We want to build a robotic half-metre telescope on an alt-azimuth mount, for university observatories and satellite-tracking groups. Most of them run it unattended from another town. They photograph faint stars one minute and chase a satellite the next, so it has to slew at 50°/s and still hold a star within 1 arcsecond over a five-minute exposure. It should reach from the horizon to the zenith and every azimuth. Their cameras suit a focal length of 3 to 4 m. Allow 27 kg of instruments in all, of which up to 9 kg is a camera on the focuser, standing up to 200 mm behind it. Users bring their own field rotator.

It bolts to our standard pier: a top 500 mm across with six M12 bolts coming up on a 300 mm circle. Domes are small, so with the tube level nothing may swing beyond 1.3 m from the pier's centreline. Keep the telescope under 225 kg without instruments, and let it come apart into a few loads, because two people with a hoist put it up. Nights run from -20 to +35 °C, often with heavy dew, and focus mustn't wander as it cools. Mains is 230 V; plan on 800 W of continuous load, with short peaks allowed. People do walk into the dome, so a stop button must bring a full slew to rest within a second.

We expect to sell 60 a year. We're a small instrument workshop with machining and sheet-metal people. There's no money for dedicated moulds or casting patterns, and only two fitters do the assembly, so alignment can't depend on days of hand scraping.

# The design

**Fast for satellites, still for stars**

The speed and the steadiness pull against each other, so I start with the axes. I estimate the tube at 68 kg, or 95 kg with all instruments. With a radius of gyration near 0.47 m, that is about 21 kg m² about the altitude axis. A slew of 50°/s is 0.873 rad/s. A peak torque of 68 N m gets there in 21 × 0.873 / 68 = 0.27 s.

A 360:1 worm would have to turn at 3,000 rpm for that slew, and its periodic error and backlash would then show in every exposure. I drive both axes directly instead. Each motor has 24 ironless coils facing 32 magnets across 1 mm. Without iron there is no cogging. At an estimated 3.45 N m/A, the rated 27 N m takes 7.8 A and the peak takes 19.7 A, within a servo drive of 12 A continuous and 25 A peak. An encoder ring of 18,880,000 counts sits on the same spindle and resolves 1,296,000 / 18,880,000 = 0.07 arcsecond.

Direct drive has no gear to hold an unbalanced tube. The rated 27 N m holds 95 kg only 29 mm off balance, so balancing has to be easy. If all 27 kg hung about 454 mm behind the axis, the centre of mass would move by 27 × 454 / 95 = 129 mm. The tube therefore slides 150 mm in its saddle, by a captive M10 screw. A second screw moves the arm ±25 mm on the base, to bring the load closer to the azimuth axis.

**One arm or a fork**

A fork needs a second arm and bearing set, and encloses the tube. A single arm has one altitude drive and leaves the tube open on one side. Its price is overhang. The tube's 932 N acts 384 mm beyond the large altitude bearing, and the bearings stand 149.5 mm apart, so the far one takes 932 × 384 / 149.5 = 2.4 kN. I use angular-contact bearings back to back, 150 x 190 x 20 at the load and 100 x 125 x 13 behind. A ground shim sets their preload.

The arm is a welded box of 5 mm 5052 sheet. At its neck it is 305 x 156 mm, and the tube puts 932 × 0.454 = 423 N m on it. With a section modulus of 256 cm³ that is 1.7 MPa, so stiffness governs. Even with the neck's section all the way from foot to neck, it would lean by 34 arcseconds. A balanced tube puts the same moment on the arm at every elevation, so the lean is steady and the pointing software can remove it. Steel at 3 mm would be stiffer but weighs 23.6 kg/m² against 13.4, which the mass limit doesn't favour.

The altitude axis stands 1,108 mm above the pier, 730 mm above the foot, to give the camera room at the zenith.

**Two mirrors that must keep their distance**

I choose a corrected Dall-Kirkham because its secondary is spherical and easier to make and align than a Ritchey-Chrétien's hyperboloid. The mirrors have radii of 3,048 and 1,955 mm and stand 967 mm apart, which gives 3,543 mm. Two corrector lenses bring it to about 3,456 mm, or f/6.8.

The secondary multiplies any change in spacing by about 6.4. An aluminium truss that cools by 20 K shortens by 967 × 23e-6 × 20 = 0.44 mm, which moves the focus by 2.8 mm. The depth of focus is about ±0.05 mm. So sixteen carbon poles of 25 mm set the spacing, between aluminium rings, and the focuser takes out what is left.

No aluminium part may bridge those poles rigidly. The shroud is fast at the backplate only and slides in its front clips. The tube's dovetail, 437 mm long, grows 0.40 mm over 40 K, so its rear hangs on two spring-steel blades. Both mirrors are bonded by silicone pads 2 to 3 mm thick, which yield as the metal shrinks. Foil heaters keep dew off the mirrors, and seven fans move air through the tube.

**Camera and focus**

The drawtube runs on six ball bearings in three rows, so it carries a camera at any angle round the axis. At the zenith a 9 kg camera and about 1 kg of moving parts weigh 98 N, against 120 N from the non-captive stepper. The usable travel is 33 mm. A clamp ring lets the whole focuser be turned by hand.

**Cables and stopping**

Slip rings for mains, network and motor current would wear and need service. I limit azimuth to ±182° and coil six cables four and a half turns inside a fixed liner. The travel opens the coil from 26.5 to 29.9 mm radius. With the thickest cable that reaches 33.9, inside a bore of 34.5 mm radius. Closed, it bends the mains cord to three diameters, so fit and flex life have to be tested. A stop dog that swings aside allows the overlap beyond one turn.

The stop button makes the drives brake first, and a contactor cuts the 48 V half a second later. With the tube level I put the azimuth inertia at 30 kg m², so braking takes 30 × 0.873 / 68 = 0.39 s. If the power fails instead, polyurethane buffers catch the axes at the ends of their travel. Azimuth then holds 11 J, a mean of 0.9 kN over 13 mm of stroke. An unbalanced tube could strike with about 160 J, and needs the brake below.

**Made sixty times a year**

Without patterns or moulds, the arm is laser-cut, rolled and welded. Its cheeks and floor carry 1 mm of stock and are faced afterwards, so weld distortion doesn't reach the bearings. The large plates, discs, saddle and backplate are milled from 6061. In the base, twelve posts are faced to one length and three of them are dowelled, which lines up the two bearing seats without scraping. The spindles are C45 steel, with both seats ground in one setting. Baffles and the plastic covers are printed. Bearings, encoders, drives, supplies, optics and poles are bought.

The fitters build the azimuth drive on its load plate and close the base with it, and weld, face and fill the arm. The arm goes down into the base's dovetail way, and the altitude drive, built up in the same way, slides into its head. The finished tube enters its saddle from the front, held by a jaw that can't drop off when eased. A bolt locks the tube level meanwhile. On site it parts again into base, arm and tube. The power supplies come out from above through the foot's covers, and a port in the head reaches the altitude read head. Sixty a year by two fitters isn't shown until a first build is timed.

**Against the brief**

- Aperture and focal length: met by design, 508 mm and about 3,456 mm, within 3 to 4 m. The secondary's baffle is 252 mm across, which blocks half the diameter and a quarter of the light. That is a real loss on faint stars, still to be put to the buyer.
- Slew of 50°/s: met on torque for each axis. The 48 V supply gives 1,200 W for 5 s and one axis peaks near 980 W, so the two can't both accelerate at full torque.
- Sky: met, -5° to 95° and 364° of azimuth. Some passes will need an unwind first.
- Unattended running: to be tested. After a power cut, a keyed command from the computer re-arms the drives.
- One arcsecond over five minutes: to be tested, once wind, encoder error and mirror shift are worked out.
- Instruments: met at 27 kg when balanced, with 9 kg on the focuser. At the worst trim and focus, 302 mm remain over the foot, or 261 over the hatch's handle, against 200.
- Pier: met; six M12 threads on 300 mm, under a base 440 mm across.
- Swing: met. With the tube trimmed fully forward and the arm fully out, √(1,041² + 531²) = 1,169 mm, against 1,300.
- Mass: to be weighed, with the brakes on. The specified 203 kg, with the steel spindles and the ribbed backplate, is inside 225, but the brakes come on top.
- Loads for two people and a hoist: not shown. There are three main loads, but rated lifting points aren't in the model yet and must be added.
- Power: met. Both motors at their rated 150 W and 9.6 A at 12 V make 415 W before the supplies' losses, against 800 W.
- Stop within a second: missed without brakes, since only the drives end a slew. Azimuth alone has only 0.1 s in hand before the contactor opens, and when both axes slew, the supply can't give both their full braking torque.
- Focus through the night: to be tested. How far the aluminium rings and pole ends still shift it must be calculated.
- Cold and dew: to be tested. At -20 °C the aluminium seat closes on the large bearing by about 0.08 mm, so the preload there must be worked out, as must the foot's heat at +35 °C. Dew would run in on the electronics past bare side panels, so these close on foam gaskets like the hatch's, stuck to their frames. The foot's fan still draws in damp air, so the boards need coating.

There is no brake in the model. With the power off, only good balance or the lock bolt holds the tube. Before release, each axis needs a brake that closes whenever the 48 V goes, strong enough to hold an unbalanced tube and to end a slew within the second. It must also open by hand, to free anyone the tube has pinned. All 27 kg behind a tube that was balanced bare pull with 27 × 9.81 × 0.454 = 120 N m, or 140 with tube and drawtube fully back. The contactor leaves half a second, so ending a slew takes another 21 × 0.873 / 0.5 = 37 N m in altitude, and 30 × 0.873 / 0.5 = 52 N m in azimuth, and more for the time that a brake takes to close. Its type, its place on the spindle and its hand release have still to be worked out, within the 22 kg that are left for both.

design.py (build123d, millimetres) builds the pieces and their assembly, and ends with product, the parts list, where each made piece names the folder of its shop programs. Its other words: bodies: what moves as one, the first standing still; joins: how the copies of a body hold; joints: a tree, each at 0 in the pose drawn; after: joints that move first; holds_by: the pair that keeps a setting, or hand, or load; stops: copies that meet at the end of a range; couples: gears, screws, belts and cables; followers: pushed along until they touch; cables: drawn only; order: each copy with the way it comes from, and how far; show: about six seconds of the product at work; stands: false if it is held, hung or bolted down; mounted: what a wall, door or bench holds; comes_out: pulls right out; pushed: stays until it is moved on; yearly: how many are made in a year; spec: the ratings, loads, sizes and flows of such a product; drives: what moves each axis; tools: tool points with their payload; unit: two parts of one bought reducer or screw. Part 1 of 5:

FILE: design.py
"""Robotic 0.5 m telescope: a corrected Dall-Kirkham truss tube on a single-arm, direct-drive alt-azimuth mount."""

import math

from build123d import *


# ---- Axes
ALT_Z = 1108  # altitude axis above the pier
TUBE_X = 192  # optical axis beyond the azimuth axis
ELEVATION = 16.5
ELEVATION_RANGE = (-5, 95)
AZIMUTH_TRAVEL = 182  # each way
BALANCE_TRAVEL = 25  # each way
TRIM_RANGE = (-40, 110)  # of the tube in its saddle: balances it bare, or with 27 kg behind the focuser
FOCUS_TRAVEL = 34  # 33 for use, and half a millimetre before each stop

# ---- Fasteners
PITCH = {3: 0.5, 4: 0.7, 5: 0.8, 6: 1, 8: 1.25, 10: 1.5, 12: 1.75, 12.7: 1.954}
TAP_DRILL = {3: 2.5, 4: 3.3, 5: 4.2, 6: 5, 8: 6.8, 10: 8.5, 12: 10.2, 12.7: 10.8}
CLEARANCE = {3: 3.4, 4: 4.5, 5: 5.5, 6: 6.6, 8: 9, 10: 11, 12.7: 13.5}
COUNTERBORE = {3: 6.5, 4: 8, 5: 9.5, 6: 11, 8: 14, 10: 17, 12.7: 20}
CAP_HEAD = {3: 5.5, 4: 7, 5: 8.5, 6: 10, 8: 13, 10: 16, 12.7: 19.05}
BUTTON_HEAD = {3: 5.7, 4: 7.6, 5: 9.5, 6: 10.5, 8: 14}
HEX_KEY = {3: 2.5, 4: 3, 5: 4, 6: 5, 8: 6, 10: 8, 12.7: 9.5}
LEAD_IN = 0.5
PIN_GRIP = 0.03  # holes for pressed pins are reamed this much under size
PIN_PLAY = 0.02  # and those that a dowel locates, this much over size

# ---- Direct drive, the same in both axes; z runs from the load plate's face toward the load
BIG_BEARING = (150, 190, 20)  # 71830, angular contact at 40 degrees
SMALL_BEARING = (100, 125, 13)  # 71820, the same, back to back with the large one
BIG_BEARING_Z, SMALL_BEARING_SUNK = -28, 2
LOAD_PLATE_T, BOSS_R, BOSS_Z = 22, 101, -33
BORE_R, SPIGOT_R, SPIGOT_H, SPINDLE_TOP = 37, 52, 4, 2
HOLLOW_R, HOLLOW_FLOOR = 48, 6  # the spindle is bored out as far as this above the encoder's shoulder
LOAD_SCREW_R, LOAD_SCREW_SEAT, CLAMP_SCREW_R, CLAMP_SCREWS = 60, 9.5, 43.5, 12
RING_GRIP, RING_PLAY = 0.01, 0.01  # on the diameter: three rings are a light press, and the small inner ring slides; the steel spindle keeps its fits at any temperature
SEAL = (175, 190, 6)  # keeps dew out of the large bearing
SHIM_T = 1.8  # between the spindle's end and its clamp ring; it is ground to the gap that is measured at assembly, less the preload
CARRIER_R, CARRIER_T, CARRIER_SCREW_R = 158, 6, 142
COILS, COIL_R, COIL_H, COIL_BAND = 24, (104, 158), 16, 9
ISLAND_R, ISLAND = 125, (18, 7, 3)
AIR_GAP = 1
MAGNETS, MAGNET, MAGNET_R = 32, (50, 20, 10), 130
ROTOR_R, ROTOR_T, ROTOR_SEAT_R, ROTOR_SCREW_R = 159, 10, 60, 67.5
ROTOR_Z = -(LOAD_PLATE_T + CARRIER_T + COIL_H + AIR_GAP + MAGNET[2])
ENCODER_R, ENCODER_SEAT_R, ENCODER_W, ENCODER_WEB, ENCODER_SCREW_R = 76, 51, 10, 4, 55
ENCODER_Z = 22  # middle of the scale above the far plate
READER_H, FENCE_H, READ_HEAD, READ_GAP = 15, 3, (10, 35, 13.5), 0.8
READ_HEAD_AT = (ENCODER_R + READ_GAP + READ_HEAD[0] / 2, 0)
READER_SCREWS, READER_DOWELS = [(94, -6), (94, 6)], [(94, -16), (94, 16)]
HOME_SENSOR, HOME_GAP, HOME_Z, HOME_ANGLE, HOME_SCREWS = (22, 14, 11), 2, 6, 40, [(68, -4), (68, 4)]  # under the encoder ring, it looks squarely at a black spot in the spindle
STOP_R, BUFFER_ANGLE, BUFFER_SLEEVE = 118, -50, (10.5, 22, 26)  # a steel sleeve on the magnet disc strikes the buffers, in azimuth through the dog
BUFFER = (20, 54, 25)
STOP_POST, BUFFER_SEAT = (44, 88), 63
P_CLIP, P_CLIP_SCREW = (10, 1.2), 10  # nylon band's width and thickness, and from its cable to its screw
# Each clip's radius, angle from the reader and heading; in azimuth they hold both cables down on either side of the stop's track
AZ_CLIPS = {"encoder": [(104, -40, 90), (132, -40, 90), (152, -26, 180)], "home": [(104, 40, -90), (132, 40, -90), (152, 26, 180)]}
ALT_CLIPS = {"encoder": [(132, -40, 90)], "home": [(118, 0, 180)]}

# ---- Base
BASE_R, PIER_T, FLANGE_T = 220, 25, 25
PIER_SCREW_R, PIER_SCREW_ANGLE = 207, 26
DRUM_R, WRAP_T, POST_H = 198, 1.5, 89
POST, POST_SCREW_R, POST_DOWEL_R, DOWELLED = (30, 16), 181, 170.5, (100, 220, 340)  # three posts have a dowel at each end, which sets the two bearing seats in line
POST_FACE = DRUM_R - WRAP_T - 0.15
SEAM_ANGLE, SEAM_SPREAD = 190, 3
DOG_ANGLE = BUFFER_ANGLE + 180
POST_ANGLES = [SEAM_ANGLE - SEAM_SPREAD, SEAM_ANGLE + SEAM_SPREAD] + [a for k in range(1, 12) if (a := (SEAM_ANGLE + 30 * k) % 360) != DOG_ANGLE]
WRAP_SCREW_Z = (6, 74)
DRUM_Z = PIER_T + FLANGE_T
AZ_SPAN = POST_H + LOAD_PLATE_T
CABLE_ANGLE, CABLE_HOLE_R, GROMMET_D, GROMMET_T, GROMMET_WAY_R = 55, 175, 36, 8, 10.5
BUNDLE = {"encoder": 4, "motor": 6.5, "usb": 4, "network": 5.5, "home": 3, "mains": 8}  # the sheathed cables through the azimuth, in their order round the grommets
COILED_R, COILED_Z, COILED_PITCH, COILED_TURNS = 26.5, 10.5, 37, 4.5  # they are coiled side by side: the axis's travel opens the coil to 29.9 or closes it to 23.8
LINER_R, LINER_WALL, LINER_Z, LINER_RIM = 36, 1.5, (15.5, 187), 104  # a sleeve that stands still between the coil and all that turns
LINER_SCREW_R, LINER_SCREWS, CORD_CLAMP_SCREWS = 97, (105, 195, 285), (-17, 19, 41)  # angles from the cable way
CORD_CLAMP, CORD_CLAMP_Z, CORD_SQUEEZE, LANE_PITCH = (14, 4), 8, 0.5, 5  # grips the coil's foot; its width and thickness, and the degrees from cable to cable
WAY_FLOOR_T, USER_HOLE_D = 3, 36  # under the cables in the pier plate, and in its middle for the user's own
INLET_ANGLE, INLET_R, INLET_Z, USB_Z, INLET_PANEL = 85, 217, 34, 70, (60, 80, 4)
INLET_BACK, INLET_WALL, INLET_SHELF, INLET_COVER_SCREW = 165, 2.5, 59, (25, 56)  # the mains terminals lie in a closed box, outside the rotor
CORD_R, CORD_GROMMET_D, FLANGE_EARTHS = 178, 16, [(172.5, -21), (172.5, 21)]  # within that box
DOG_PIVOT_R, DOG_PIVOT, DOG_REACH, DOG_W, DOG_SWING = 182, (16, 40), 90, 14, 21  # its tip stays inside the sleeve's track, so it is always struck on a flank
DOG_H = DOG_PIVOT[1] - 0.2
DOG_PIN, DOG_PIN_AT, DOG_PIN_SUNK = (BUFFER[0], 45), 40, 20  # each carries a buffer
AZ_LEAD_ANGLE, ALT_LEAD_ANGLE = 45, 30  # the coils that the motors' cables reach

# ---- Balance slide
SLIDE = (432, 356, 39)
SLIDE_Z = DRUM_Z + AZ_SPAN + SPINDLE_TOP
WAY_HALF, WAY_DEPTH, WAY_WALL, WAY_L, WAY_PLAY = 100, 14, 112, 380, 0.5  # 60 degree dovetail
GIB_SCREW_X, GIB_DIMPLE = (-140, 0, 140), 2
NUT, NUT_X, LEAD_Z, LEAD_HEAD, KEEPER_T = (30, 44, 23), 145, 12, 10.2, 6
SOLE_T, SOLE_HEEL = 12, -222
SLIDE_EARTH = (-90, 0)  # in the way's floor

# ---- Arm
WALL, ROOT_GAP = 5, 0.05
FOOT_Z, FOOT_TOP, HALF, TOE_X = SLIDE_Z + SLIDE[2] + SOLE_T, 378, 190, 225
HEEL_R, KNEE_R, TAPER_Z, TAPER = 125, 105, 487, 5
NECK_Z, BACK_X, FRONT_X, BACK_LEAN, FRONT_LEAN = 915, -340, -184, 1.4, 4.8
HEAD_R, CHEEK_T, CHEEK_BORE_R, DISC_T, DISC_SCREW_R = 185, 11, 160, 10, 171
FLOOR_T, FLOOR_X, FLOOR_RIM = 11, -210, 35
FACING = 1  # stock on the posts' ends, and on the cheeks and the floor, which are faced after welding
RIB_Z = (500, 670, 905)
RIB_WINDOW_HALF, ARM_GROMMET_D, ARM_GROMMET_T = 62, 22, 13
FEED_AT, DRIVE_AT = (-274, -85), (-228, 85)  # where the tube's cables and the altitude drive's are gripped in the lower and the neck rib
FEED_WAYS = {"feed": (8, (0, 4)), "network": (5.5, (0, -5))}
DRIVE_WAYS = {"motor": (6.5, (4, 0)), "encoder": (4, (-3, -4)), "home": (3, (-3, 4))}
SPINDLE_HOLE_Z, FEED_ANGLE, USER_ANGLE = -100, 135, 95  # where the tube's cables and the user's enter the altitude bore
OUTER_DISC_T = 20
ALT_SPAN = FRONT_X + DISC_T - (BACK_X - DISC_T + OUTER_DISC_T)
HUB_R, HUB_T = 76, 20
BOLT, BOLT_R, BOLT_TRAVEL, BOLT_SCREW_R, GROOVE_DEPTH = (44, 16, 14), 78, 8, 100, 4
ALT_READER_ANGLE, ALT_HOME = 70, 45  # the elevation at which the home sensor sees its spot
PORT_ANGLE, PORT_Z, PORT, PORT_COVER = 75, 52, (22, 64), (30, 84, 2)  # in the head's far side, to reach the read head; degrees and width, and the cover's thickness
ACCESSORY_Z, ACCESSORY = (413, 582, 751), [(-37, 44), (37, 44), (-73, 0), (73, 0), (-37, -44), (37, -44)]
FAN_AT, STOP_AT, HANDLE_AT, HANDLE_SPAN, HANDLE_SEAT = (-261, 314), (-88, 298), (-264, 818), 117, 12
RESET_AT, RESET_D = (-88, 298), 16  # on the far side
PANEL_AT, PANEL, PANEL_SCREWS, PANEL_KNOBS = (65, 294), (220, 114), (138, 100), 204
KNOB = (13, 10)
HATCH_X, HATCH, PULL_SPAN = 78, (170, 190), 80
TOE_COVER_X, TOE_COVER_R, TOE_SCREW_R = 278, 88, 76
SEAM = 0.5  # round each flush cover
COVER_T, GASKET_T = 4, 1.5  # the foam under the hatch, the toe cover and the side panels is squeezed by a third
PANEL_FRAME_T, NUT_PLATE_T, ARM_EARTH_AT = 8, 12, (0, 54)
FAN_S, FAN_T, FAN_P, FAN_BORE, GUARD_T = 60, 15, 50, 57, 4

# ---- Electronics on the sole
SUPPLY_48, SUPPLY_48_AT = (225, 124, 41), (178, -71)
SUPPLY_12, SUPPLY_12_AT = (215, 115, 30), (178, 68)
SUPPLY_HOLES, SUPPLY_EARS, SUPPLY_PLATE_T = (150, 50), [(-120, 25), (120, 25)], 4
STRIP, STRIP_PITCH, STRIP_SETBACK = (15, 87, 17), 9.5, 17  # the nine screw terminals, and from the supply's end to its case
SHIELD_X, SHIELD_Y, SHIELD_H, SHIELD_WALL, SHIELD_SCREWS = (62.5, 90), (-117.5, 114.5), 42.5, 2.5, [(58, -30), (58, 66)]  # the cover over both strips
SHIELD_CORD, SHIELD_GROMMET_D, SHIELD_WIRES = 7, 12, ({0: 4, 3: 4, 4: 4, 6: 3}, {2: 3, 6: 7})  # the mains cord that enters it, the hole for that cord's grip, and the terminals whose wires leave it, with their diameters
SERVO, SERVO_AT, SERVO_HOLES = (132, 89, 36), [(-119, -98), (-119, 98)], (124, 60)
CONTACTOR, CONTACTOR_AT, CONTACTOR_HOLES = (70, 40, 55), (5, 110), 60
CARD, CARD_AT, CARD_HOLES, STANDOFF_H = (100, 80), (7, -104), (92, 72), 10
CARD_PLUGS = {"supply": (33, 26), "tube": (12, 26), "tube data": (-2, 31), "contactor": (-14, 31), "altitude": (-28, 30), "azimuth": (-38, 10), "stop": (-28, -30), "fan": (-12, -30), "usb": (30, -30)}
RELAY, RELAY_AT, RELAY_HOLES = (100, 70, 23), (-130, 0), 92
MAINS_PLUG, MAINS_PLUG_AT, MAINS_PLUG_HOLES = (56, 20, 34), (5, 77), 48
ANCHOR, ANCHOR_H, ANCHOR_HOLES, ANCHOR_SOCKET = (124, 50, GROMMET_T), 40, 100, (-32, 0)  # a bridge over the azimuth bore; the user's own cables pass under it
SOLE_EARTHS = [(x, 47) for x in (-45, -27, -9, 9, 27)]  # a stud for each earth wire

# ---- Saddle and tube dovetail; z runs on from the altitude drive, x along the tube
SADDLE_L, SADDLE_HALF, SADDLE_FLOOR, SADDLE_TOP = 410, 135, 20, 31
DOVETAIL_HALF, DOVETAIL_H = 101.5, 12
JAW_Y, JAW_SCREW_X, JAW_SCREW_Z = 104, (-160, 0, 160), 11
JAW_PIN, JAW_PIN_X, JAW_PIN_SUNK = (10, 50), (-80, 80), 28  # the eased jaw slides on two pins
CATCH_X, CATCH_Z, CATCH_L, JAW_DROP = (-176, 176), 13, 40, 1  # and two shoulder screws catch it, with over 5 of the flanks still engaged
TRIM_NUT_SUNK, TRIM_BRACKET, TRIM_BRACKET_SCREWS = 4, (80, 23, 22), [(-32, 2.5), (32, 2.5)]  # a captive screw at the dovetail's rear end moves the tube
SAFETY_X, BRACKET_PINS = 150, (-70, 70)  # the safety screw runs in a groove of the saddle
CATCH_POCKET, SAFETY_GROOVE, NUT_WAY = (30, 14.5), (13, 7), (NUT[1] + 2, NUT[2] - TRIM_NUT_SUNK + 0.5)  # width and depth
PLATE_HALF, PLATE_TOP, RAIL_W, RAIL_TOP = 115, 44, 20, 70
SADDLE_U = FRONT_X + DISC_T - TUBE_X
BLADE_T, BLADE_V, BLADE_U, BLADE_GAP = 2, 59, (-334, -254), 2  # expansion joint; washers leave 70 of each blade free to bend, clear of the backplate's rim

# ---- Tube; z runs along the optical axis from the middle ring's face toward the sky
PIVOT_W = -186
FRONT_W, FRONT_R, FRONT_BORE_R, FRONT_T = 745, 314, 262, 10
MID_R, MID_FLAT, MID_T, SLOT_BEVEL = 341, 325, 12, 1.5
BACK_W, BACK_R, BACK_T = -434, 316, 15
# On the mirror's side the backplate has a ring in two steps, a spoke to each node and pockets between the spokes
BACK_RING_R, BACK_RIB_H, SPOKE_W, SPOKE_R, BACK_POCKET_R, BACK_POCKET_DEPTH, BACK_FILLET = (96, 130, 162), (15, 25), 32, 262, 250, 5, 12
SHROUD_R, SHROUD_T = 268, 1.5
CLIP_ANGLE, CLIP_SCREWS, CLIP_T = 22.9, [(290, -23), (290, 23)], 10
BRACKET_HOLE_R, BRACKET_HOLES = 315, (-57, -45, 45, 57)
PIN_SLOT = (7, 6.05)  # for the dovetail's second pin: it lies along the line of the two, so that their distance is free
BACK_STUD_R = 306
END_NODE_R, MID_NODE_R = 302, 324  # to the balls' centres
BALL_R, BALL_AT, FRONT_NODE_STEP = 10, (16, 27), 27
NODE_OUTLINE = [(36, 0), (36, 6), (28, 27.5), (6, 36.4)]
NODE_FOOT, NODE_SPLIT, CAP_TOP, CAP_SEAT, CAP_SCREWS = -30, -4, 14.5, 8, (9, 22)
NODE_SCREW_X, NODE_SCREW_Z, NODE_SCREW_SEAT = 20, -19, 14
RING_SCREW_X, RING_SCREW_Z, TENSION_Y, TENSION_SEAT = 36, -4, 19, 4
POLE_D, POLE_WALL, FERRULE_R, FERRULE_L, POLE_SEAT = 25, 1.5, 15, 52, 26
PLUG_D, PLUG_L, PLUG_AT, TIE_AT = 13, 80, 105, (14, 62)  # the secondary heater's plug, tied to a pole
TUBE_PLUGS_AT, FEED_PLUG_D = (270, 190), 18  # those of the feed and the network, tied to a lower pole
VANE_T, VANE_ROOT, VANE_TIP = 1.5, (96, 660, 740), (253.5, 688, 722)
LUG_W, LUG_H, LUG_SCREW_W, VANE_ROOT_SCREWS, VANE_TIP_SCREWS = 12, 16, (674, 732), [(103, 686), (103, 718)], [(248, 696), (248, 714)]
HOUSING_R, HOUSING_WALL, HOUSING_W, BULKHEAD_T = 94, 6, 655, 8
TILT_R, TILT_W, PUSH_R, PUSH_SEAT, CENTRE_SCREW_L, WASHER_T = 102, (637, 648), 52, 1.5, 40, 1.6
SPRING_L = TILT_W[1] + CENTRE_SCREW_L - WASHER_T - HOUSING_W - BULKHEAD_T
PRIMARY_R, PRIMARY_CURVE, PRIMARY_W, PRIMARY_BACK, PRIMARY_EDGE = 260.5, 3048, -362, -417, 18
SECONDARY_R, SECONDARY_CURVE, SECONDARY_W, SECONDARY_BACK = 95.5, 1955, PRIMARY_W + 967, 635
# Both mirrors are bonded by thick pads of soft silicone, which yield as the aluminium shrinks: 40 K shears the secondary's by 2 per cent and stretches the primary's by 2
SECONDARY_PAD_D, SECONDARY_PAD_R, CLAW = 36, 48, (12, 4)
PRIMARY_PAD, PRIMARY_PAD_W, MIRROR_SEAT_T = (12, 32, 3), -380, 0.5
MIRROR_CUSHION, MIRROR_RETAINER_R, MIRROR_RETAINER_W, MIRROR_RETAINER_TOP, MIRROR_RETAINER_SCREW_R = (134, 3), 73, (-358.7, -343), -315, 57
LENS_R, LENS_CLEAR = 45, 42
LENSES = [((SECONDARY_W - 934, 229.9), (SECONDARY_W - 950, 186.4)), ((SECONDARY_W - 951, -104.2), (SECONDARY_W - 960.5, -91.7))]
MIRROR_HUB_R, MIRROR_HUB_TOP, HUB_PILOT_R, HUB_SCREW_R, HUB_FLANGE_T, HUB_SCREW_SUNK = 62, -352, 68, 82, 13, 7
CELL_R, CELL_W, CELL_FLANGE_W, CELL_SCREW_R = 52, -323.5, -427, 56.5
BAFFLE_R, BAFFLE_TOP, BAFFLE_JOINT, BAFFLE_SCREW_W = 75, 120, -65, -328
SKIRT_R, SKIRT_W = 126, (545, 605)
REAR_FAN_R, REAR_FAN_ANGLES, SIDE_FAN_W, PAD_FLOOR = 195, (45, 165, 285), -320, 275
TUBE_HANDLE_SPAN, TUBE_HANDLE_U = 100, -125  # behind the backplate, on the dovetail's side
TUBE_HANDLE_V = 185  # one each side of the focuser
WIRE_HOLE_R, WIRE_HOLE_D, HEATER_HOLE_R, LOOM_ANGLE = 283, 25, 185, 135
LOOM_WAYS = {"feed": (8, (5, 0)), "network": (5.5, (-6, 0)), "fan": (2.5, (0, -8)), "heater": (2.5, (0, 8))}  # through the backplate beside the dovetail
FOCUSER_W, FOCUSER_L, ADAPTER_R, ADAPTER_RIM = -464, 56, 90, (4, 7)  # the mounting face lies 223 ahead of the focus
TURN_R, TURN_T, TURN_SCREW_R = 108, 12, 101  # the ring that clamps the focuser at any angle
DRAWTUBE_R, DRAWTUBE_BORE_R, DRAWTUBE_W = 50, 44.5, (-540, -434)  # 3.5 inch bore
TRACK_DEPTH, TRACK_L = 0.3, 80  # three flats that the rollers run on
LOBES, LOBE_W, LOBE_R, LOBE_SCREW_R = (90, 210, 330), 28, 92, 79
COVER_R, COVER_WALL = 95.5, 2.8
ROLLER = (6, 19, 6)
ROLLERS = [(210, -474), (330, -474), (210, -510), (330, -510), (90, -474), (90, -510)]  # the last two are set against the others, so a camera is carried at any angle
STEPPER_R, STEPPER_P, STEPPER_SCREW_L, MOTOR_PLATE_T, ARM_T, ARM_W, NUT_ARM_W = 112, 31, 60, 10, 12, 48, -535
MOTOR_PLATE_R, DRAWTUBE_FLANGE_R, CAMERA_SCREW_R = (56.5, 147), 66, 58
GUIDE_R, GUIDE_L, FOCUS_SENSOR_AT = 80, 50, (0, -140)  # guide and lead screw travel with the drawtube and point forward, so nothing stands behind its flange
BOX, BOX_ANGLE, BOX_W, BOX_BASE_T, BOX_SCREW_SEAT = (118, 144, 57), -45, -408, 6, 10.5
BOX_SOCKETS = [(-20, 45), (20, 45)]  # network and 12 V for the camera, in the rear wall
CONTROLLER_PLUGS = {"side fan 2": (-42, 24), "side fan 3": (-42, 16), "rear fan 2": (-42, 8), "rear fan 3": (-42, 0), "side fan 4": (-42, -8), "rear fan 1": (-42, -16), "side fan 1": (-42, -24),
                    "secondary heater": (-22, 30), "primary heater": (-21, -30), "focus": (10, 32), "feed": (17, -28), "data": (3, -30), "switch": (32, -30), "camera": (-6, -30), "focus sensor": (28, 33)}

LOW, HIGH = (Align.CENTER, Align.CENTER, Align.MIN), (Align.CENTER, Align.CENTER, Align.MAX)
FLIP = Rot(180, 0, 0)
FLANK = math.tan(math.radians(30))


# ---- Places and hole features
def polar(r, angle):
    return r * math.cos(math.radians(angle)), r * math.sin(math.radians(angle))


def circle(r, count, start=0):
    return [polar(r, start + 360 * k / count) for k in range(count)]


def grid(length, width, at=(0, 0)):
    return [(at[0] + i * length / 2, at[1] + j * width / 2) for i in (-1, 1) for j in (-1, 1)]


def rotated(points, angle):
    return [polar(math.hypot(x, y), math.degrees(math.atan2(y, x)) + angle) for x, y in points]


def above(points, z):
    return [Pos(x, y, z) for x, y in points]


def below(points, z):
    return [Pos(x, y, z) * FLIP for x, y in points]


def facing(point, way):
    return Plane(point, z_dir=way).location


def radial(angle, r, z, sense=1):
    """On a cylinder about z: its own z points outward, its y along the axis."""
    return Plane((*polar(r, angle), z), x_dir=(*polar(sense, angle + 90), 0), z_dir=(*polar(1, angle), 0)).location


def within(frame, spots):
    return [frame * spot for spot in spots]


def each(frames, spots):
    return [frame * spot for frame in frames for spot in spots]


def deeper(spots, depth):
    return [spot * Pos(0, 0, -depth) for spot in spots]


def seen(spots):
    return [(spot.position.X, spot.position.Y) for spot in spots]


def holes(spots, d, depth, clear=0.5):
    with Locations(*deeper(spots, -clear)):
        Cylinder(d / 2, depth + clear, align=HIGH, mode=Mode.SUBTRACT)


def tapped(spots, m, reach):
    """Blind threads for screws that go in by reach."""
    depth = math.ceil(reach + 1.6 * PITCH[m])
    holes(spots, m, depth)
    holes(spots, TAP_DRILL[m], depth + 2 * PITCH[m])


def reamed(spots, d, depth):
    holes(spots, d, depth)
    holes(spots, round(d - 0.2, 1), depth + 1)


def counterbored(spots, m, depth, sunk):
    holes(spots, CLEARANCE[m], depth)
    holes(spots, COUNTERBORE[m], sunk)


def countersunk(spots, m, depth):
    holes(spots, CLEARANCE[m], depth)
    with Locations(*spots):
        Cone(m / 2, 1.12 * m, 0.62 * m, align=HIGH, mode=Mode.SUBTRACT)


def corner(point):
    return min(vertices(), key=lambda v: math.hypot(v.X - point[0], v.Y - point[1]))


def outline(*points):
    """A polygon in the open sketch; a third number chamfers that corner."""
    Polygon(*[p[:2] for p in points], align=None)
    for p in points:
        if len(p) > 2:
            chamfer(corner(p), p[2])


def turned(*points):
    """Adds the ring that has this (r, z) section."""
    with BuildSketch(Plane.XZ) as section:
        outline(*points)
    revolve(section.sketch, Axis.Z)


def strip(start, knee, end, radius, thickness):
    """The section of a plate with one bend; its thickness lies to the left of the line."""
    a, k, b = Vector(start), Vector(knee), Vector(end)
    n1, n2 = (Vector(0, 0, 1).cross(d).normalized() for d in (k - a, b - k))
    inner = k + (n1 + n2) * (thickness / (1 + n1.dot(n2)))
    Polygon(a, k, b, b + n2 * thickness, inner, a + n1 * thickness, align=None)
    fillet(corner(knee), radius)
    fillet(corner((inner.X, inner.Y)), radius - thickness * math.copysign(1, n1.cross(n2).Z))


def rims(r, z):
    return [e for e in edges().filter_by(GeomType.CIRCLE) if abs(e.radius - r) < 0.01 and abs(e.arc_center.Z - z) < 0.01]


def mirrored(half):
    return [*half, *[(-x, y) for x, y in reversed(half)]]


# ---- Direct drive
def load_screws():
    return circle(LOAD_SCREW_R, 6)


def load_dowel():
    return [polar(LOAD_SCREW_R, 30)]


def rotor_dowel():
    return [polar(ROTOR_SCREW_R, 30)]


def carrier_screws():
    return circle(CARRIER_SCREW_R, 8)


def clamp_screws():
    return circle(CLAMP_SCREW_R, CLAMP_SCREWS, 180 / CLAMP_SCREWS)


def spindle_socket(top):
    """Pilot, bore, dowel hole and screw holes of a piece that stands on a spindle."""
    holes(above([(0, 0)], top), 2 * BORE_R, top)
    holes(below([(0, 0)], SPINDLE_TOP), 2 * SPIGOT_R + 0.1, SPIGOT_H + 0.5)
    chamfer(rims(SPIGOT_R + 0.05, SPINDLE_TOP), LEAD_IN)
    counterbored(above(load_screws(), top), 10, top, top - LOAD_SCREW_SEAT)
    holes(above(load_dowel(), top), 8, top)


def load_plate(*rim):
    """Carries the large bearing and the coils."""
    seat = (BIG_BEARING[1] - RING_GRIP) / 2
    turned((seat, 0, LEAD_IN), *rim, (BOSS_R, -LOAD_PLATE_T), (BOSS_R, BOSS_Z, LEAD_IN), (seat - 6, BOSS_Z), (seat - 6, BIG_BEARING_Z), (seat, BIG_BEARING_Z))
    tapped(below(carrier_screws(), -LOAD_PLATE_T), 4, 10)


def clip_seats(clips):
    """The cable runs along each seat's y, and the screw stands on its x."""
    return [Rot(0, 0, angle) * Pos(r, 0) * Rot(0, 0, heading) for r, angle, heading in clips]


def p_clip_screws(clips, z=0):
    return each(clip_seats(clips["encoder"] + clips["home"]), [Pos(P_CLIP_SCREW, 0, z)])


def far_plate(thickness, reader_angle, clips, *rim):
    """Carries the small bearing, the encoder's reader, the home sensor and their cables' clips; z = 0 is its inner face."""
    seat, floor = (SMALL_BEARING[1] - RING_GRIP) / 2, SMALL_BEARING_SUNK + SMALL_BEARING[2] - thickness
    turned((seat - 4, 0), *rim, (seat, -thickness, LEAD_IN), (seat, floor), (seat - 4, floor))
    tapped(above(rotated(READER_SCREWS, reader_angle), 0), 4, 7)
    reamed(above(rotated(READER_DOWELS, reader_angle), 0), 4 - PIN_GRIP, 8.5)
    tapped(above(rotated(HOME_SCREWS, reader_angle + HOME_ANGLE), 0), 3, 9)
    tapped(within(Rot(0, 0, reader_angle), p_clip_screws(clips)), 4, 7.5)


def spindle_seats(span, far_t):
    """The large and the small bearing's seat, each as its radius and its two ends."""
    return [((BIG_BEARING[0] + RING_GRIP) / 2, BIG_BEARING_Z - 1, BIG_BEARING_Z + BIG_BEARING[2]),
            ((SMALL_BEARING[0] - RING_PLAY) / 2, SMALL_BEARING_SUNK + SHIM_T - span - far_t, ENCODER_Z - 2 - span)]


def hollow_floor(span):
    return ENCODER_Z + ENCODER_W / 2 + HOLLOW_FLOOR - span


def spindle(span, far_t, spot_angle):
    (big, run_out, seat), (small, end, neck) = spindle_seats(span, far_t)
    top, flange, scale = SPINDLE_TOP + SPIGOT_H, SEAL[0] / 2, ENCODER_Z + ENCODER_W / 2 - span
    rotor, ring = ROTOR_SEAT_R - 0.03, ENCODER_SEAT_R - 0.02
    turned((HOLLOW_R, top, 1), (SPIGOT_R, top, LEAD_IN), (SPIGOT_R, SPINDLE_TOP), (flange, SPINDLE_TOP, LEAD_IN), (flange, seat + 2, LEAD_IN), (big + 6, seat + 2),
           (big + 6, seat), (big, seat), (big, run_out), (big - 0.5, run_out - 2), (big - 0.5, ROTOR_Z, LEAD_IN), (rotor, ROTOR_Z), (rotor, ROTOR_Z - ROTOR_T - 1),
           (rotor - 1, ROTOR_Z - ROTOR_T - 3), (rotor - 1, scale, LEAD_IN), (ring, scale), (ring, scale - 5), (small, neck), (small, end, LEAD_IN), (BORE_R, end, 1),
           (BORE_R, hollow_floor(span), 1), (HOLLOW_R, hollow_floor(span)))
    tapped(above(load_screws(), SPINDLE_TOP), 10, 17.5)
    holes(above(load_dowel(), SPINDLE_TOP), 8 - PIN_GRIP, 10)
    tapped(below(circle(ROTOR_SCREW_R, 6), ROTOR_Z), 6, 10)
    holes(below(rotor_dowel(), ROTOR_Z), 6 - PIN_GRIP, 10)
    tapped(below(circle(ENCODER_SCREW_R, 6, 30), scale), 3, 6)
    tapped(below(clamp_screws(), end), 4, 7.5)
    holes([radial(spot_angle, small, HOME_Z - span)], 5.5, 3)  # the home sensor's spot, painted black


def make_azimuth_spindle():
    with BuildPart() as part:
        spindle(AZ_SPAN, FLANGE_T, CABLE_ANGLE + HOME_ANGLE)
    return part.part


def spindle_hole(angle):
    return radial(angle, ROTOR_SEAT_R - 1, SPINDLE_HOLE_Z)


def make_altitude_spindle():
    with BuildPart() as part:
        spindle(ALT_SPAN, OUTER_DISC_T, ALT_READER_ANGLE + HOME_ANGLE + ALT_HOME - 270)
        holes([spindle_hole(a) for a in (FEED_ANGLE, USER_ANGLE)], ARM_GROMMET_D, ROTOR_SEAT_R - HOLLOW_R + 3)  # each passes a plug, and then takes a split grommet
    return part.part


def make_coil_carrier():
    with BuildPart() as part:
        turned((BOSS_R + 0.1, 0, LEAD_IN), (CARRIER_R, 0), (CARRIER_R, -CARRIER_T), (BOSS_R + 0.1, -CARRIER_T))
        with BuildSketch(Plane.XY.offset(-CARRIER_T)):
            with PolarLocations(ISLAND_R, COILS):
                SlotOverall(*ISLAND[:2])  # each coil is placed over one
        extrude(amount=-ISLAND[2])
        holes(above(carrier_screws(), 0), CLEARANCE[4], CARRIER_T)
    return part.part


def make_coil():
    slope = math.tan(math.pi / COILS)
    with BuildPart() as part:
        with BuildSketch():
            for inset, radius, mode in ((0, 11, Mode.ADD), (COIL_BAND, 2, Mode.SUBTRACT)):
                near, far = COIL_R[0] + inset, COIL_R[1] - 1 - inset
                with BuildSketch(mode=mode):
                    Polygon(*[(x, side * (x * slope - 0.4 - inset)) for x, side in ((near, -1), (far, -1), (far, 1), (near, 1))], align=None)
                    fillet(vertices(), radius)
        extrude(amount=-COIL_H)
    return part.part


def make_magnet_disc():  # carries the flux from magnet to magnet
    with BuildPart() as part:
        with BuildSketch():
            Circle(ROTOR_R)
            Circle(ROTOR_SEAT_R, mode=Mode.SUBTRACT)
            with PolarLocations(88, 12, 15):
                Circle(14, mode=Mode.SUBTRACT)
        extrude(amount=-ROTOR_T)
        holes(above(circle(ROTOR_SCREW_R, 6), 0), CLEARANCE[6], ROTOR_T)
        holes(above(rotor_dowel(), 0), 6.1, ROTOR_T)
        holes(above([polar(STOP_R, BUFFER_ANGLE)], 0), 10, ROTOR_T)
    return part.part


def make_magnet_spacer():  # a comb that spaces the magnets while their glue sets
    with BuildPart() as part:
        with BuildSketch():
            Circle(ROTOR_R)
            Circle(MAGNET_R - 8, mode=Mode.SUBTRACT)
            with PolarLocations(MAGNET_R, MAGNETS):
                RectangleRounded(MAGNET[0] + 0.4, MAGNET[1] + 0.4, 0.6, mode=Mode.SUBTRACT)
        extrude(amount=2)
    return part.part


def make_magnet():  # poles alternate round the disc
    with BuildPart() as part:
        with BuildSketch():
            RectangleRounded(*MAGNET[:2], 1)
        extrude(amount=MAGNET[2])
    return part.part


def make_encoder_ring():
    with BuildPart() as part:
        turned((ENCODER_SEAT_R, 0, LEAD_IN), (ENCODER_R, 0), (ENCODER_R, -ENCODER_W), (ENCODER_R - 5, -ENCODER_W), (ENCODER_R - 5, -ENCODER_WEB), (ENCODER_SEAT_R, -ENCODER_WEB))
        holes(above(circle(ENCODER_SCREW_R, 6, 30), 0), CLEARANCE[3], ENCODER_WEB)
    return part.part


def pair(at, span):
    return [(at[0], at[1] - span / 2), (at[0], at[1] + span / 2)]


def make_reader_block():  # dowelled to its plate; the read head lies against its fence, which sets the gap
    near, fence, far = ENCODER_R + 1, ENCODER_R + READ_GAP + READ_HEAD[0], 100
    with BuildPart() as part:
        with BuildSketch():
            with Locations(((near + far) / 2, 0)):
                RectangleRounded(far - near, 42, 3)
        extrude(amount=READER_H + FENCE_H)
        with Locations((fence, 0, READER_H)):
            Box(20, 50, FENCE_H, align=(Align.MAX, Align.CENTER, Align.MIN), mode=Mode.SUBTRACT)
        holes(above(READER_SCREWS, READER_H + FENCE_H), CLEARANCE[4], READER_H + FENCE_H)
        holes(above(READER_DOWELS, READER_H + FENCE_H), 4 + PIN_PLAY, READER_H + FENCE_H)
        holes(above(pair(READ_HEAD_AT, 24), READER_H), 3, READER_H)
    return part.part


def sensor(size, at, window_z, screws):
    """A small optical sensor on the x axis, with two fixing holes; its window faces the origin."""
    with BuildPart() as part:
        with Locations((at, 0)):
            Box(*size, align=LOW)
        fillet(edges().filter_by(Axis.Z), 1)
        holes([facing((at - size[0] / 2, 0, window_z), (-1, 0, 0))], 4, 0.5)
        holes(above(screws, size[2]), CLEARANCE[3], size[2])
    return part.part


def make_encoder_read_head():
    return sensor(READ_HEAD, READ_HEAD_AT[0], ENCODER_Z - READER_H, pair(READ_HEAD_AT, 24))


def make_home_sensor():
    return sensor(HOME_SENSOR, (SMALL_BEARING[0] + HOME_SENSOR[0]) / 2 + HOME_GAP, HOME_Z, HOME_SCREWS)


def make_stop_buffer():  # stretched over its pin or post
    bore, outside, height = BUFFER
    with BuildPart() as part:
        turned((bore / 2 - 0.25, 0), (outside / 2, 0, 1), (outside / 2, height, 1), (bore / 2 - 0.25, height))
    return part.part


def make_bearing_seal():  # its lip runs on the spindle's flange
    lip, rim, width = SEAL[0] / 2 - 0.15, SEAL[1] / 2 + 0.1, SEAL[2]
    with BuildPart() as part:
        turned((rim, 0), (rim, -width), (rim - 2, -width), (rim - 2, -1.5), (lip + 2.5, -1.5), (lip + 1, -4), (lip, -4), (lip, -3), (lip + 1.5, 0))
    return part.part


def bearing_ring(size, outer):
    bore, outside, width = size
    pitch, ball = (bore + outside) / 4, width / 2
    near, far = (pitch + 0.3 * ball, outside / 2) if outer else (bore / 2, pitch - 0.3 * ball)
    with BuildPart() as part:
        with BuildSketch(Plane.XZ):
            with Locations(((near + far) / 2, width / 2)):
                Rectangle(far - near, width)
            chamfer(vertices(), 0.04 * width)
            with Locations((pitch, width / 2)):
                Circle(0.505 * ball, mode=Mode.SUBTRACT)
        revolve(axis=Axis.Z)
    return part.part


def bearing_balls(size):
    bore, outside, width = size
    pitch, ball = (bore + outside) / 4, width / 2
    with BuildPart() as part:
        turned(*[(pitch + r * ball, width / 2 + z * ball) for r, z in ((-0.18, -0.2), (0.18, -0.2), (0.18, 0.6), (-0.18, 0.6))])
        with Locations((0, 0, width / 2)):
            with PolarLocations(pitch, 30):
                Sphere(ball / 2)
    return part.part


def clamp_face(*rim):
    """Bears on the small bearing's inner ring at z = 0 and closes its housing with a labyrinth."""
    land, lip = SMALL_BEARING[0] / 2 + 4, SMALL_BEARING[1] / 2 - 0.5
    turned((BORE_R, 0, LEAD_IN), (land, 0), (land, -1), (lip, -1, 0.3), *rim)


def make_preload_shim():
    with BuildPart() as part:
        with BuildSketch():
            Circle(SMALL_BEARING[0] / 2 - 0.5)
            Circle(BORE_R, mode=Mode.SUBTRACT)
            with Locations(*clamp_screws()):
                Circle(CLEARANCE[4] / 2, mode=Mode.SUBTRACT)
        extrude(amount=SHIM_T)
    return part.part


def make_clamp_ring():
    with BuildPart() as part:
        clamp_face((SMALL_BEARING[1] / 2 - 0.5, -8, LEAD_IN), (BORE_R, -8, 1))
        counterbored(below(clamp_screws(), -8), 4, 8, 4.5)
    return part.part


def make_hub():
    face = -SMALL_BEARING_SUNK - 1
    with BuildPart() as part:
        clamp_face((SMALL_BEARING[1] / 2 - 0.5, face), (HUB_R, face, LEAD_IN), (HUB_R, face - HUB_T, 1), (BORE_R, face - HUB_T, 1))
        counterbored(below(clamp_screws(), face - HUB_T), 4, HUB_T - face, 6.5)
        tapped(below(circle(60, 8), face - HUB_T), 5, 8)  # for a second telescope's clamp
        with BuildSketch(Plane.XY.offset(face)):
            with Locations((0, BOLT_R - BOLT_TRAVEL - 0.5 + 10)):
                RectangleRounded(BOLT[1] + 0.2, 20, 3.5)  # takes the lock bolt when the tube is level
        extrude(amount=-HUB_T, mode=Mode.SUBTRACT)
    return part.part


# ---- Base
def pier_screws():
    return circle(PIER_SCREW_R, 6, PIER_SCREW_ANGLE)


def post_screws():
    return [polar(POST_SCREW_R, a) for a in POST_ANGLES]


def post_dowels():
    return [polar(POST_DOWEL_R, a) for a in DOWELLED]


def dog_pins():
    along, aside = polar(DOG_PIN_AT, DOG_SWING), polar((DOG_W + BUFFER[1]) / 2, DOG_SWING + 90)
    return rotated([(DOG_PIVOT_R - along[0] - aside[0], side * (along[1] + aside[1])) for side in (-1, 1)], DOG_ANGLE)


def inlet_screws():
    return rotated(pair((INLET_R - 20, 0), 40), INLET_ANGLE)


def inlet_cover_screws(r):
    y, z = INLET_COVER_SCREW
    return within(radial(0, r, z), above([(-y, 0), (y, 0)], 0))


def inlet_sockets():
    """For USB and for the network."""
    return within(radial(0, INLET_R, USB_Z), above([(-12, 0), (12, 0)], 0))


def make_pier_plate():
    with BuildPart() as part:
        with BuildSketch():
            Circle(BASE_R)
            Circle(USER_HOLE_D / 2, mode=Mode.SUBTRACT)
        extrude(amount=PIER_T)
        chamfer(rims(BASE_R, 0) + rims(BASE_R, PIER_T), LEAD_IN)
        with BuildSketch(Plane.XY.offset(WAY_FLOOR_T)):
            Circle(LINER_RIM + 2)
            SlotCenterPoint(polar(CABLE_HOLE_R / 2, CABLE_ANGLE), polar(CABLE_HOLE_R, CABLE_ANGLE), 52)  # cable way
            SlotCenterPoint(polar(CORD_R / 2, INLET_ANGLE), polar(CORD_R, INLET_ANGLE), 24)  # the mains cord's own way
            fillet([v for v in vertices() if abs(math.hypot(v.X, v.Y) - LINER_RIM - 2) < 0.01 and v.Y > 1], 4)
        extrude(amount=PIER_T, mode=Mode.SUBTRACT)
        counterbored(below(pier_screws(), 0), 12.7, PIER_T, 14)
        holes(above(circle(150, 6, CABLE_ANGLE - 15), PIER_T), 12, PIER_T)  # M12 for the pier's bolts, from below
    return part.part


def liner_screws(angles):
    return [polar(LINER_SCREW_R, a) for a in angles]


def lane(name):
    """The angle from the cable way at which a cable passes the clamp."""
    return INLET_ANGLE - CABLE_ANGLE if name == "mains" else LANE_PITCH * (list(BUNDLE).index(name) - 2)


def cord_clamp_plan():
    first, last = CORD_CLAMP_SCREWS[0], CORD_CLAMP_SCREWS[-1]
    with BuildLine(mode=Mode.PRIVATE) as middle:
        CenterArc((0, 0), LINER_SCREW_R, first, last - first)
    with BuildSketch(mode=Mode.PRIVATE) as plan:
        SlotArc(middle.line.edge(), CORD_CLAMP[0] - 1)
    add(plan.sketch)


def make_bore_liner():  # screwed under the base flange; it reaches in under the clamp ring and up through spindle and slide
    (foot, top), bore, step = LINER_Z, LINER_R - LINER_WALL, SMALL_BEARING[1] / 2 + 1.5
    with BuildPart() as part:
        turned((bore, foot), (step + 2.5, foot), (step + 2.5, PIER_T - 3), (LINER_RIM, PIER_T - 3), (LINER_RIM, PIER_T), (step, PIER_T), (step, foot + 2.5), (LINER_R, foot + 2.5), (LINER_R, top), (bore, top))
        fillet(rims(bore, foot), 2)
        fillet(rims(bore, top), 0.6)
        with BuildSketch(Plane.XY.offset(CORD_CLAMP_Z)):
            cord_clamp_plan()
        extrude(amount=PIER_T - 3 - CORD_CLAMP_Z)
        for name, d in BUNDLE.items():
            with BuildSketch(radial(lane(name), LINER_SCREW_R, CORD_CLAMP_Z - CORD_SQUEEZE - 0.5)):
                SlotOverall(2 * d + 1, d, rotation=90)
            extrude(amount=CORD_CLAMP[0], both=True, mode=Mode.SUBTRACT)
        holes(above(liner_screws(LINER_SCREWS + CORD_CLAMP_SCREWS), PIER_T), CLEARANCE[4], PIER_T)
    return part.part


def make_cord_clamp():  # seats on the liner and squeezes each cable in its groove
    with BuildPart() as part:
        with BuildSketch():
            cord_clamp_plan()
        extrude(amount=-CORD_CLAMP[1])
        countersunk(below(liner_screws(CORD_CLAMP_SCREWS), -CORD_CLAMP[1]), 4, CORD_CLAMP[1])
    return part.part


def make_base_flange():
    with BuildPart() as part:
        far_plate(FLANGE_T, CABLE_ANGLE, AZ_CLIPS, (BASE_R, 0, 1), (BASE_R, -FLANGE_T, LEAD_IN))
        holes(above(pier_screws(), 0), 12.7, FLANGE_T)
        counterbored(below(post_screws(), -FLANGE_T), 8, FLANGE_T, 11.5)
        holes(above(post_dowels(), 0), 5 + PIN_PLAY, FLANGE_T)
        holes(above([polar(CABLE_HOLE_R, CABLE_ANGLE)], 0), GROMMET_D, FLANGE_T)
        holes(above([polar(CORD_R, INLET_ANGLE)], 0), CORD_GROMMET_D, FLANGE_T)
        holes(above([polar(DOG_PIVOT_R, DOG_ANGLE)], 0), 12, FLANGE_T)
        reamed(above(dog_pins(), 0), DOG_PIN[0] - PIN_GRIP, DOG_PIN_SUNK)
        tapped(above(inlet_screws() + rotated(FLANGE_EARTHS, INLET_ANGLE), 0), 4, 9)
        tapped(below(rotated(liner_screws(LINER_SCREWS + CORD_CLAMP_SCREWS), CABLE_ANGLE), -FLANGE_T), 4, 9)
        tapped([radial(-120, BASE_R, -11)], 5, 8)  # for the pier's earth strap
    return part.part

def make_top_plate():
    with BuildPart() as part:
        load_plate((DRUM_R - 1, 0, 1), (DRUM_R - 1, -LOAD_PLATE_T))
        counterbored(above(post_screws(), 0), 8, LOAD_PLATE_T, 8.5)
        holes(above(post_dowels(), 0), 5 + PIN_PLAY, LOAD_PLATE_T)
    return part.part


def make_post():
    with BuildPart() as part:
        with Locations((POST_FACE - POST[0] / 2, 0)):
            Box(*POST, POST_H, align=LOW)
        tapped(above([(POST_SCREW_R, 0)], POST_H) + below([(POST_SCREW_R, 0)], 0), 8, 11.5)
        reamed(above([(POST_DOWEL_R, 0)], POST_H) + below([(POST_DOWEL_R, 0)], 0), 5 - PIN_GRIP, 10.5)
        tapped([radial(0, POST_FACE, z) for z in WRAP_SCREW_Z], 4, 6.4)
    return part.part


def shell(r, wall, bottom, top, seam, gap):
    """A sheet rolled into a ring, open by gap degrees at its seam."""
    with BuildSketch(Plane.XZ.rotated((0, 0, seam + gap / 2))) as section:
        outline((r - wall, bottom), (r, bottom), (r, top), (r - wall, top))
    revolve(section.sketch, Axis.Z, 360 - gap)


def wrap_screws():
    return [radial(a, DRUM_R, z) for a in POST_ANGLES for z in WRAP_SCREW_Z]


def make_drum_wrap():
    with BuildPart() as part:
        shell(DRUM_R, WRAP_T, 0.2, POST_H - 0.2, SEAM_ANGLE, 0.2)
        holes(wrap_screws(), CLEARANCE[4], 3)
        with BuildSketch(radial(INLET_ANGLE, DRUM_R + 1, 0)):
            RectangleRounded(INLET_PANEL[0] + 2 * INLET_WALL + 2, 2 * (INLET_PANEL[1] + INLET_WALL + 1), 1)  # for the inlet's box
        extrude(amount=-8, mode=Mode.SUBTRACT)
    return part.part


def make_inlet_panel():
    width, height, thickness = INLET_PANEL
    with BuildPart() as part:
        with BuildSketch(Plane.XZ):
            strip((INLET_R - 27, 0), (INLET_R, 0), (INLET_R, height), 4 + thickness, thickness)
        extrude(amount=width / 2, both=True)
        with BuildSketch(radial(0, INLET_R, INLET_Z)):
            RectangleRounded(47.5, 27.5, 1.5)  # IEC 60320 C14 inlet with fuse and switch
        extrude(amount=-thickness, mode=Mode.SUBTRACT)
        holes([radial(0, INLET_R, INLET_Z + z) for z in (-20, 20)], 3, thickness)
        holes(inlet_sockets(), 12, thickness)
        holes(inlet_cover_screws(INLET_R), CLEARANCE[4], thickness)
        holes(above(rotated(inlet_screws(), -INLET_ANGLE), thickness), CLEARANCE[4], thickness)
    return part.part


def make_inlet_cover():  # with the panel and the flange it shuts the mains terminals in; the data sockets lie above its shelf
    half, top, panel = INLET_PANEL[0] / 2 + 0.3, INLET_PANEL[1] + 0.3, INLET_R - INLET_PANEL[2]
    boss_y, boss_z = INLET_COVER_SCREW[0] - 5, INLET_COVER_SCREW[1] - 5
    with BuildPart() as part:
        with BuildSketch(Plane.YZ.offset(INLET_BACK)):
            outline(*mirrored([(half + INLET_WALL, 0), (half + INLET_WALL, top + INLET_WALL)]))
        extrude(amount=INLET_R - INLET_BACK)
        with BuildSketch(Plane.YZ.offset(panel)):
            outline(*mirrored([(half, 0), (half, top)]))
        extrude(amount=INLET_PANEL[2], mode=Mode.SUBTRACT)
        with BuildSketch(Plane.YZ.offset(panel)):
            outline(*mirrored([(half, 0), (half, boss_z), (boss_y, boss_z), (boss_y, INLET_SHELF)]))
        extrude(amount=INLET_BACK + INLET_WALL - panel, mode=Mode.SUBTRACT)
        with BuildSketch(Plane.YZ.offset(panel)):
            outline(*mirrored([(half, INLET_SHELF + INLET_WALL), (half, top)]))
        extrude(amount=INLET_BACK - panel, mode=Mode.SUBTRACT)
        holes(inlet_cover_screws(panel), 5, 8)  # for heat-set inserts
    return part.part


def make_stop_dog():  # swings to one side or the other, which lets the azimuth pass a full turn
    with BuildPart() as part:
        with BuildSketch():
            Circle(DOG_PIVOT[0] / 2 + 4)
            SlotCenterPoint((-DOG_REACH / 2, 0), (0, 0), DOG_W)
            fillet([corner((-10, side * DOG_W / 2)) for side in (-1, 1)], 8.5)
        extrude(amount=DOG_H)
        holes(above([(0, 0)], DOG_H), DOG_PIVOT[0] + 0.1, DOG_H)
    return part.part


# ---- Balance slide; z runs on from the azimuth drive
SLIDE_TOP = SPINDLE_TOP + SLIDE[2]
WAY_FLOOR = SLIDE_TOP - WAY_DEPTH
GIB_SCREW_Z = WAY_FLOOR + WAY_DEPTH / 2
NUT_AXIS = WAY_FLOOR + WAY_PLAY - SPINDLE_TOP - LEAD_Z  # from the face that the nut stands on


def way_half(z):
    return WAY_HALF - (z - WAY_FLOOR - WAY_PLAY) * FLANK


def lead_screw_spot():
    return radial(0, SLIDE[0] / 2, SPINDLE_TOP + LEAD_Z)


def keeper_screws(z):
    return above([(-20, 0), (20, 0)], z)


def way_screws():
    return grid(300, 120) + grid(100, 120)


def make_slide():
    with BuildPart() as part:
        with BuildSketch(Plane.XY.offset(SPINDLE_TOP)):
            RectangleRounded(*SLIDE[:2], 20)
        extrude(amount=SLIDE[2])
        with BuildSketch(Plane.YZ):
            outline((-way_half(WAY_FLOOR) - 0.04, WAY_FLOOR), (WAY_WALL, WAY_FLOOR), (WAY_WALL, SLIDE_TOP), (-way_half(SLIDE_TOP) - 0.04, SLIDE_TOP))
        extrude(amount=SLIDE[0], both=True, mode=Mode.SUBTRACT)
        spindle_socket(WAY_FLOOR)
        tapped(above([SLIDE_EARTH], WAY_FLOOR), 4, 6.5)
        with BuildSketch(Plane.XY.offset(WAY_FLOOR)):
            with Locations((NUT_X, 5)):
                RectangleRounded(NUT[0] + 2 * BALANCE_TRAVEL, NUT[1] + 12, 6.5)  # its ends stop the nut
        extrude(amount=-SLIDE[2], mode=Mode.SUBTRACT)
        spots = [facing((x, SLIDE[1] / 2, GIB_SCREW_Z), (0, 1, 0)) for x in GIB_SCREW_X]
        holes(spots, CLEARANCE[8], 46)
        holes(spots, 8, SLIDE[1] / 2 - WAY_WALL)
        holes([lead_screw_spot()], CLEARANCE[10], SLIDE[0] / 2 - NUT_X - NUT[0] / 2 - BALANCE_TRAVEL)
        with BuildSketch():
            with Locations((SLIDE[0] / 2, 0)):
                RectangleRounded(2 * LEAD_HEAD, 24, 3.5)  # seats the balance screw's head
        extrude(amount=SPINDLE_TOP + LEAD_Z + 9, mode=Mode.SUBTRACT)
        tapped(within(lead_screw_spot(), keeper_screws(0)), 5, 10)
    return part.part


def make_gib():
    with BuildPart() as part:
        with BuildSketch(Plane.YZ):
            outline((way_half(WAY_FLOOR) + 0.04, WAY_FLOOR), (WAY_WALL - 1, WAY_FLOOR), (WAY_WALL - 1, SLIDE_TOP - 0.2), (way_half(SLIDE_TOP - 0.2) + 0.04, SLIDE_TOP - 0.2))
        extrude(amount=WAY_L / 2, both=True)
        holes([facing((x, WAY_WALL - 1, GIB_SCREW_Z), (0, 1, 0)) for x in GIB_SCREW_X], 8.5, GIB_DIMPLE)  # the screws' tips press here and keep it in place
    return part.part


def make_balance_dovetail():
    bottom = WAY_FLOOR + WAY_PLAY
    with BuildPart() as part:
        with BuildSketch(Plane.YZ):
            outline(*mirrored([(WAY_HALF, bottom), (way_half(SLIDE_TOP), SLIDE_TOP)]))
        extrude(amount=WAY_L / 2, both=True)
        with BuildSketch(Plane.XY.offset(SLIDE_TOP)):
            with Locations((-35, 0)):
                RectangleRounded(270, 90, 20)
        extrude(amount=-WAY_DEPTH, mode=Mode.SUBTRACT)
        counterbored(below(way_screws(), bottom), 8, WAY_DEPTH, 8.5)
        holes(below(pair((NUT_X, 0), 28), bottom), 6, WAY_DEPTH)
    return part.part


def make_balance_nut():  # one in the slide and one in the saddle
    with BuildPart() as part:
        with BuildSketch():
            RectangleRounded(*NUT[:2], 7)
        extrude(amount=-NUT[2])
        counterbored(below(pair((0, 0), 28), -NUT[2]), 6, NUT[2], 9)
        holes([facing((NUT[0] / 2, 0, -NUT_AXIS), (1, 0, 0))], 10, NUT[0])
    return part.part


def make_keeper():  # shuts the head of the balance screw or the trim screw in, and lets a hex key through
    with BuildPart() as part:
        with BuildSketch():
            with Locations((0, 2)):
                RectangleRounded(56, 22, 4)
            Circle(5.5, mode=Mode.SUBTRACT)
        extrude(amount=KEEPER_T)
        holes(keeper_screws(KEEPER_T), CLEARANCE[5], KEEPER_T)
    return part.part


def sole_screws():
    r = HALF - WALL - FLOOR_RIM / 2
    return [(x, side * r) for x in (-170, -40, 90, 220) for side in (-1, 1)] + [(TOE_X + x, y) for x, y in (polar(r, a) for a in (-50, 0, 50))]


def foot_plan(heel, half, mode=Mode.ADD):
    with BuildSketch(mode=Mode.PRIVATE) as plan:
        with BuildLine():
            Polyline((TOE_X, half), (heel, half), (heel, -half), (TOE_X, -half))
            ThreePointArc((TOE_X, -half), (TOE_X + half, 0), (TOE_X, half))
        make_face()
    add(plan.sketch, mode=mode)


def servo_screws():
    return [p for at in SERVO_AT for p in grid(*SERVO_HOLES, at)]


def supply_plates():
    return [Pos(*SUPPLY_48_AT), Pos(*SUPPLY_12_AT) * Rot(0, 0, 180)]


def supply_plate_screws():
    return seen(plate * ear for plate in supply_plates() for ear in above(SUPPLY_EARS, 0))


def make_supply_plate():  # its ears lie under the hatch and the toe cover, so a supply is changed from above
    with BuildPart() as part:
        with BuildSketch():
            RectangleRounded(SUPPLY_HOLES[0] + 20, SUPPLY_HOLES[1] + 20, 5)
            with Locations((0, SUPPLY_EARS[0][1])):
                SlotCenterToCenter(2 * SUPPLY_EARS[1][0] - 4, 20)
        extrude(amount=SUPPLY_PLATE_T)
        countersunk(below(grid(*SUPPLY_HOLES), 0), 4, SUPPLY_PLATE_T)
        holes(above(SUPPLY_EARS, SUPPLY_PLATE_T), CLEARANCE[4], SUPPLY_PLATE_T)
    return part.part


def terminal(size, at, k):
    return at[0] - size[0] / 2 + STRIP_SETBACK - STRIP[0] / 2, at[1] + STRIP_PITCH * (k - 4), SUPPLY_PLATE_T + STRIP[2]
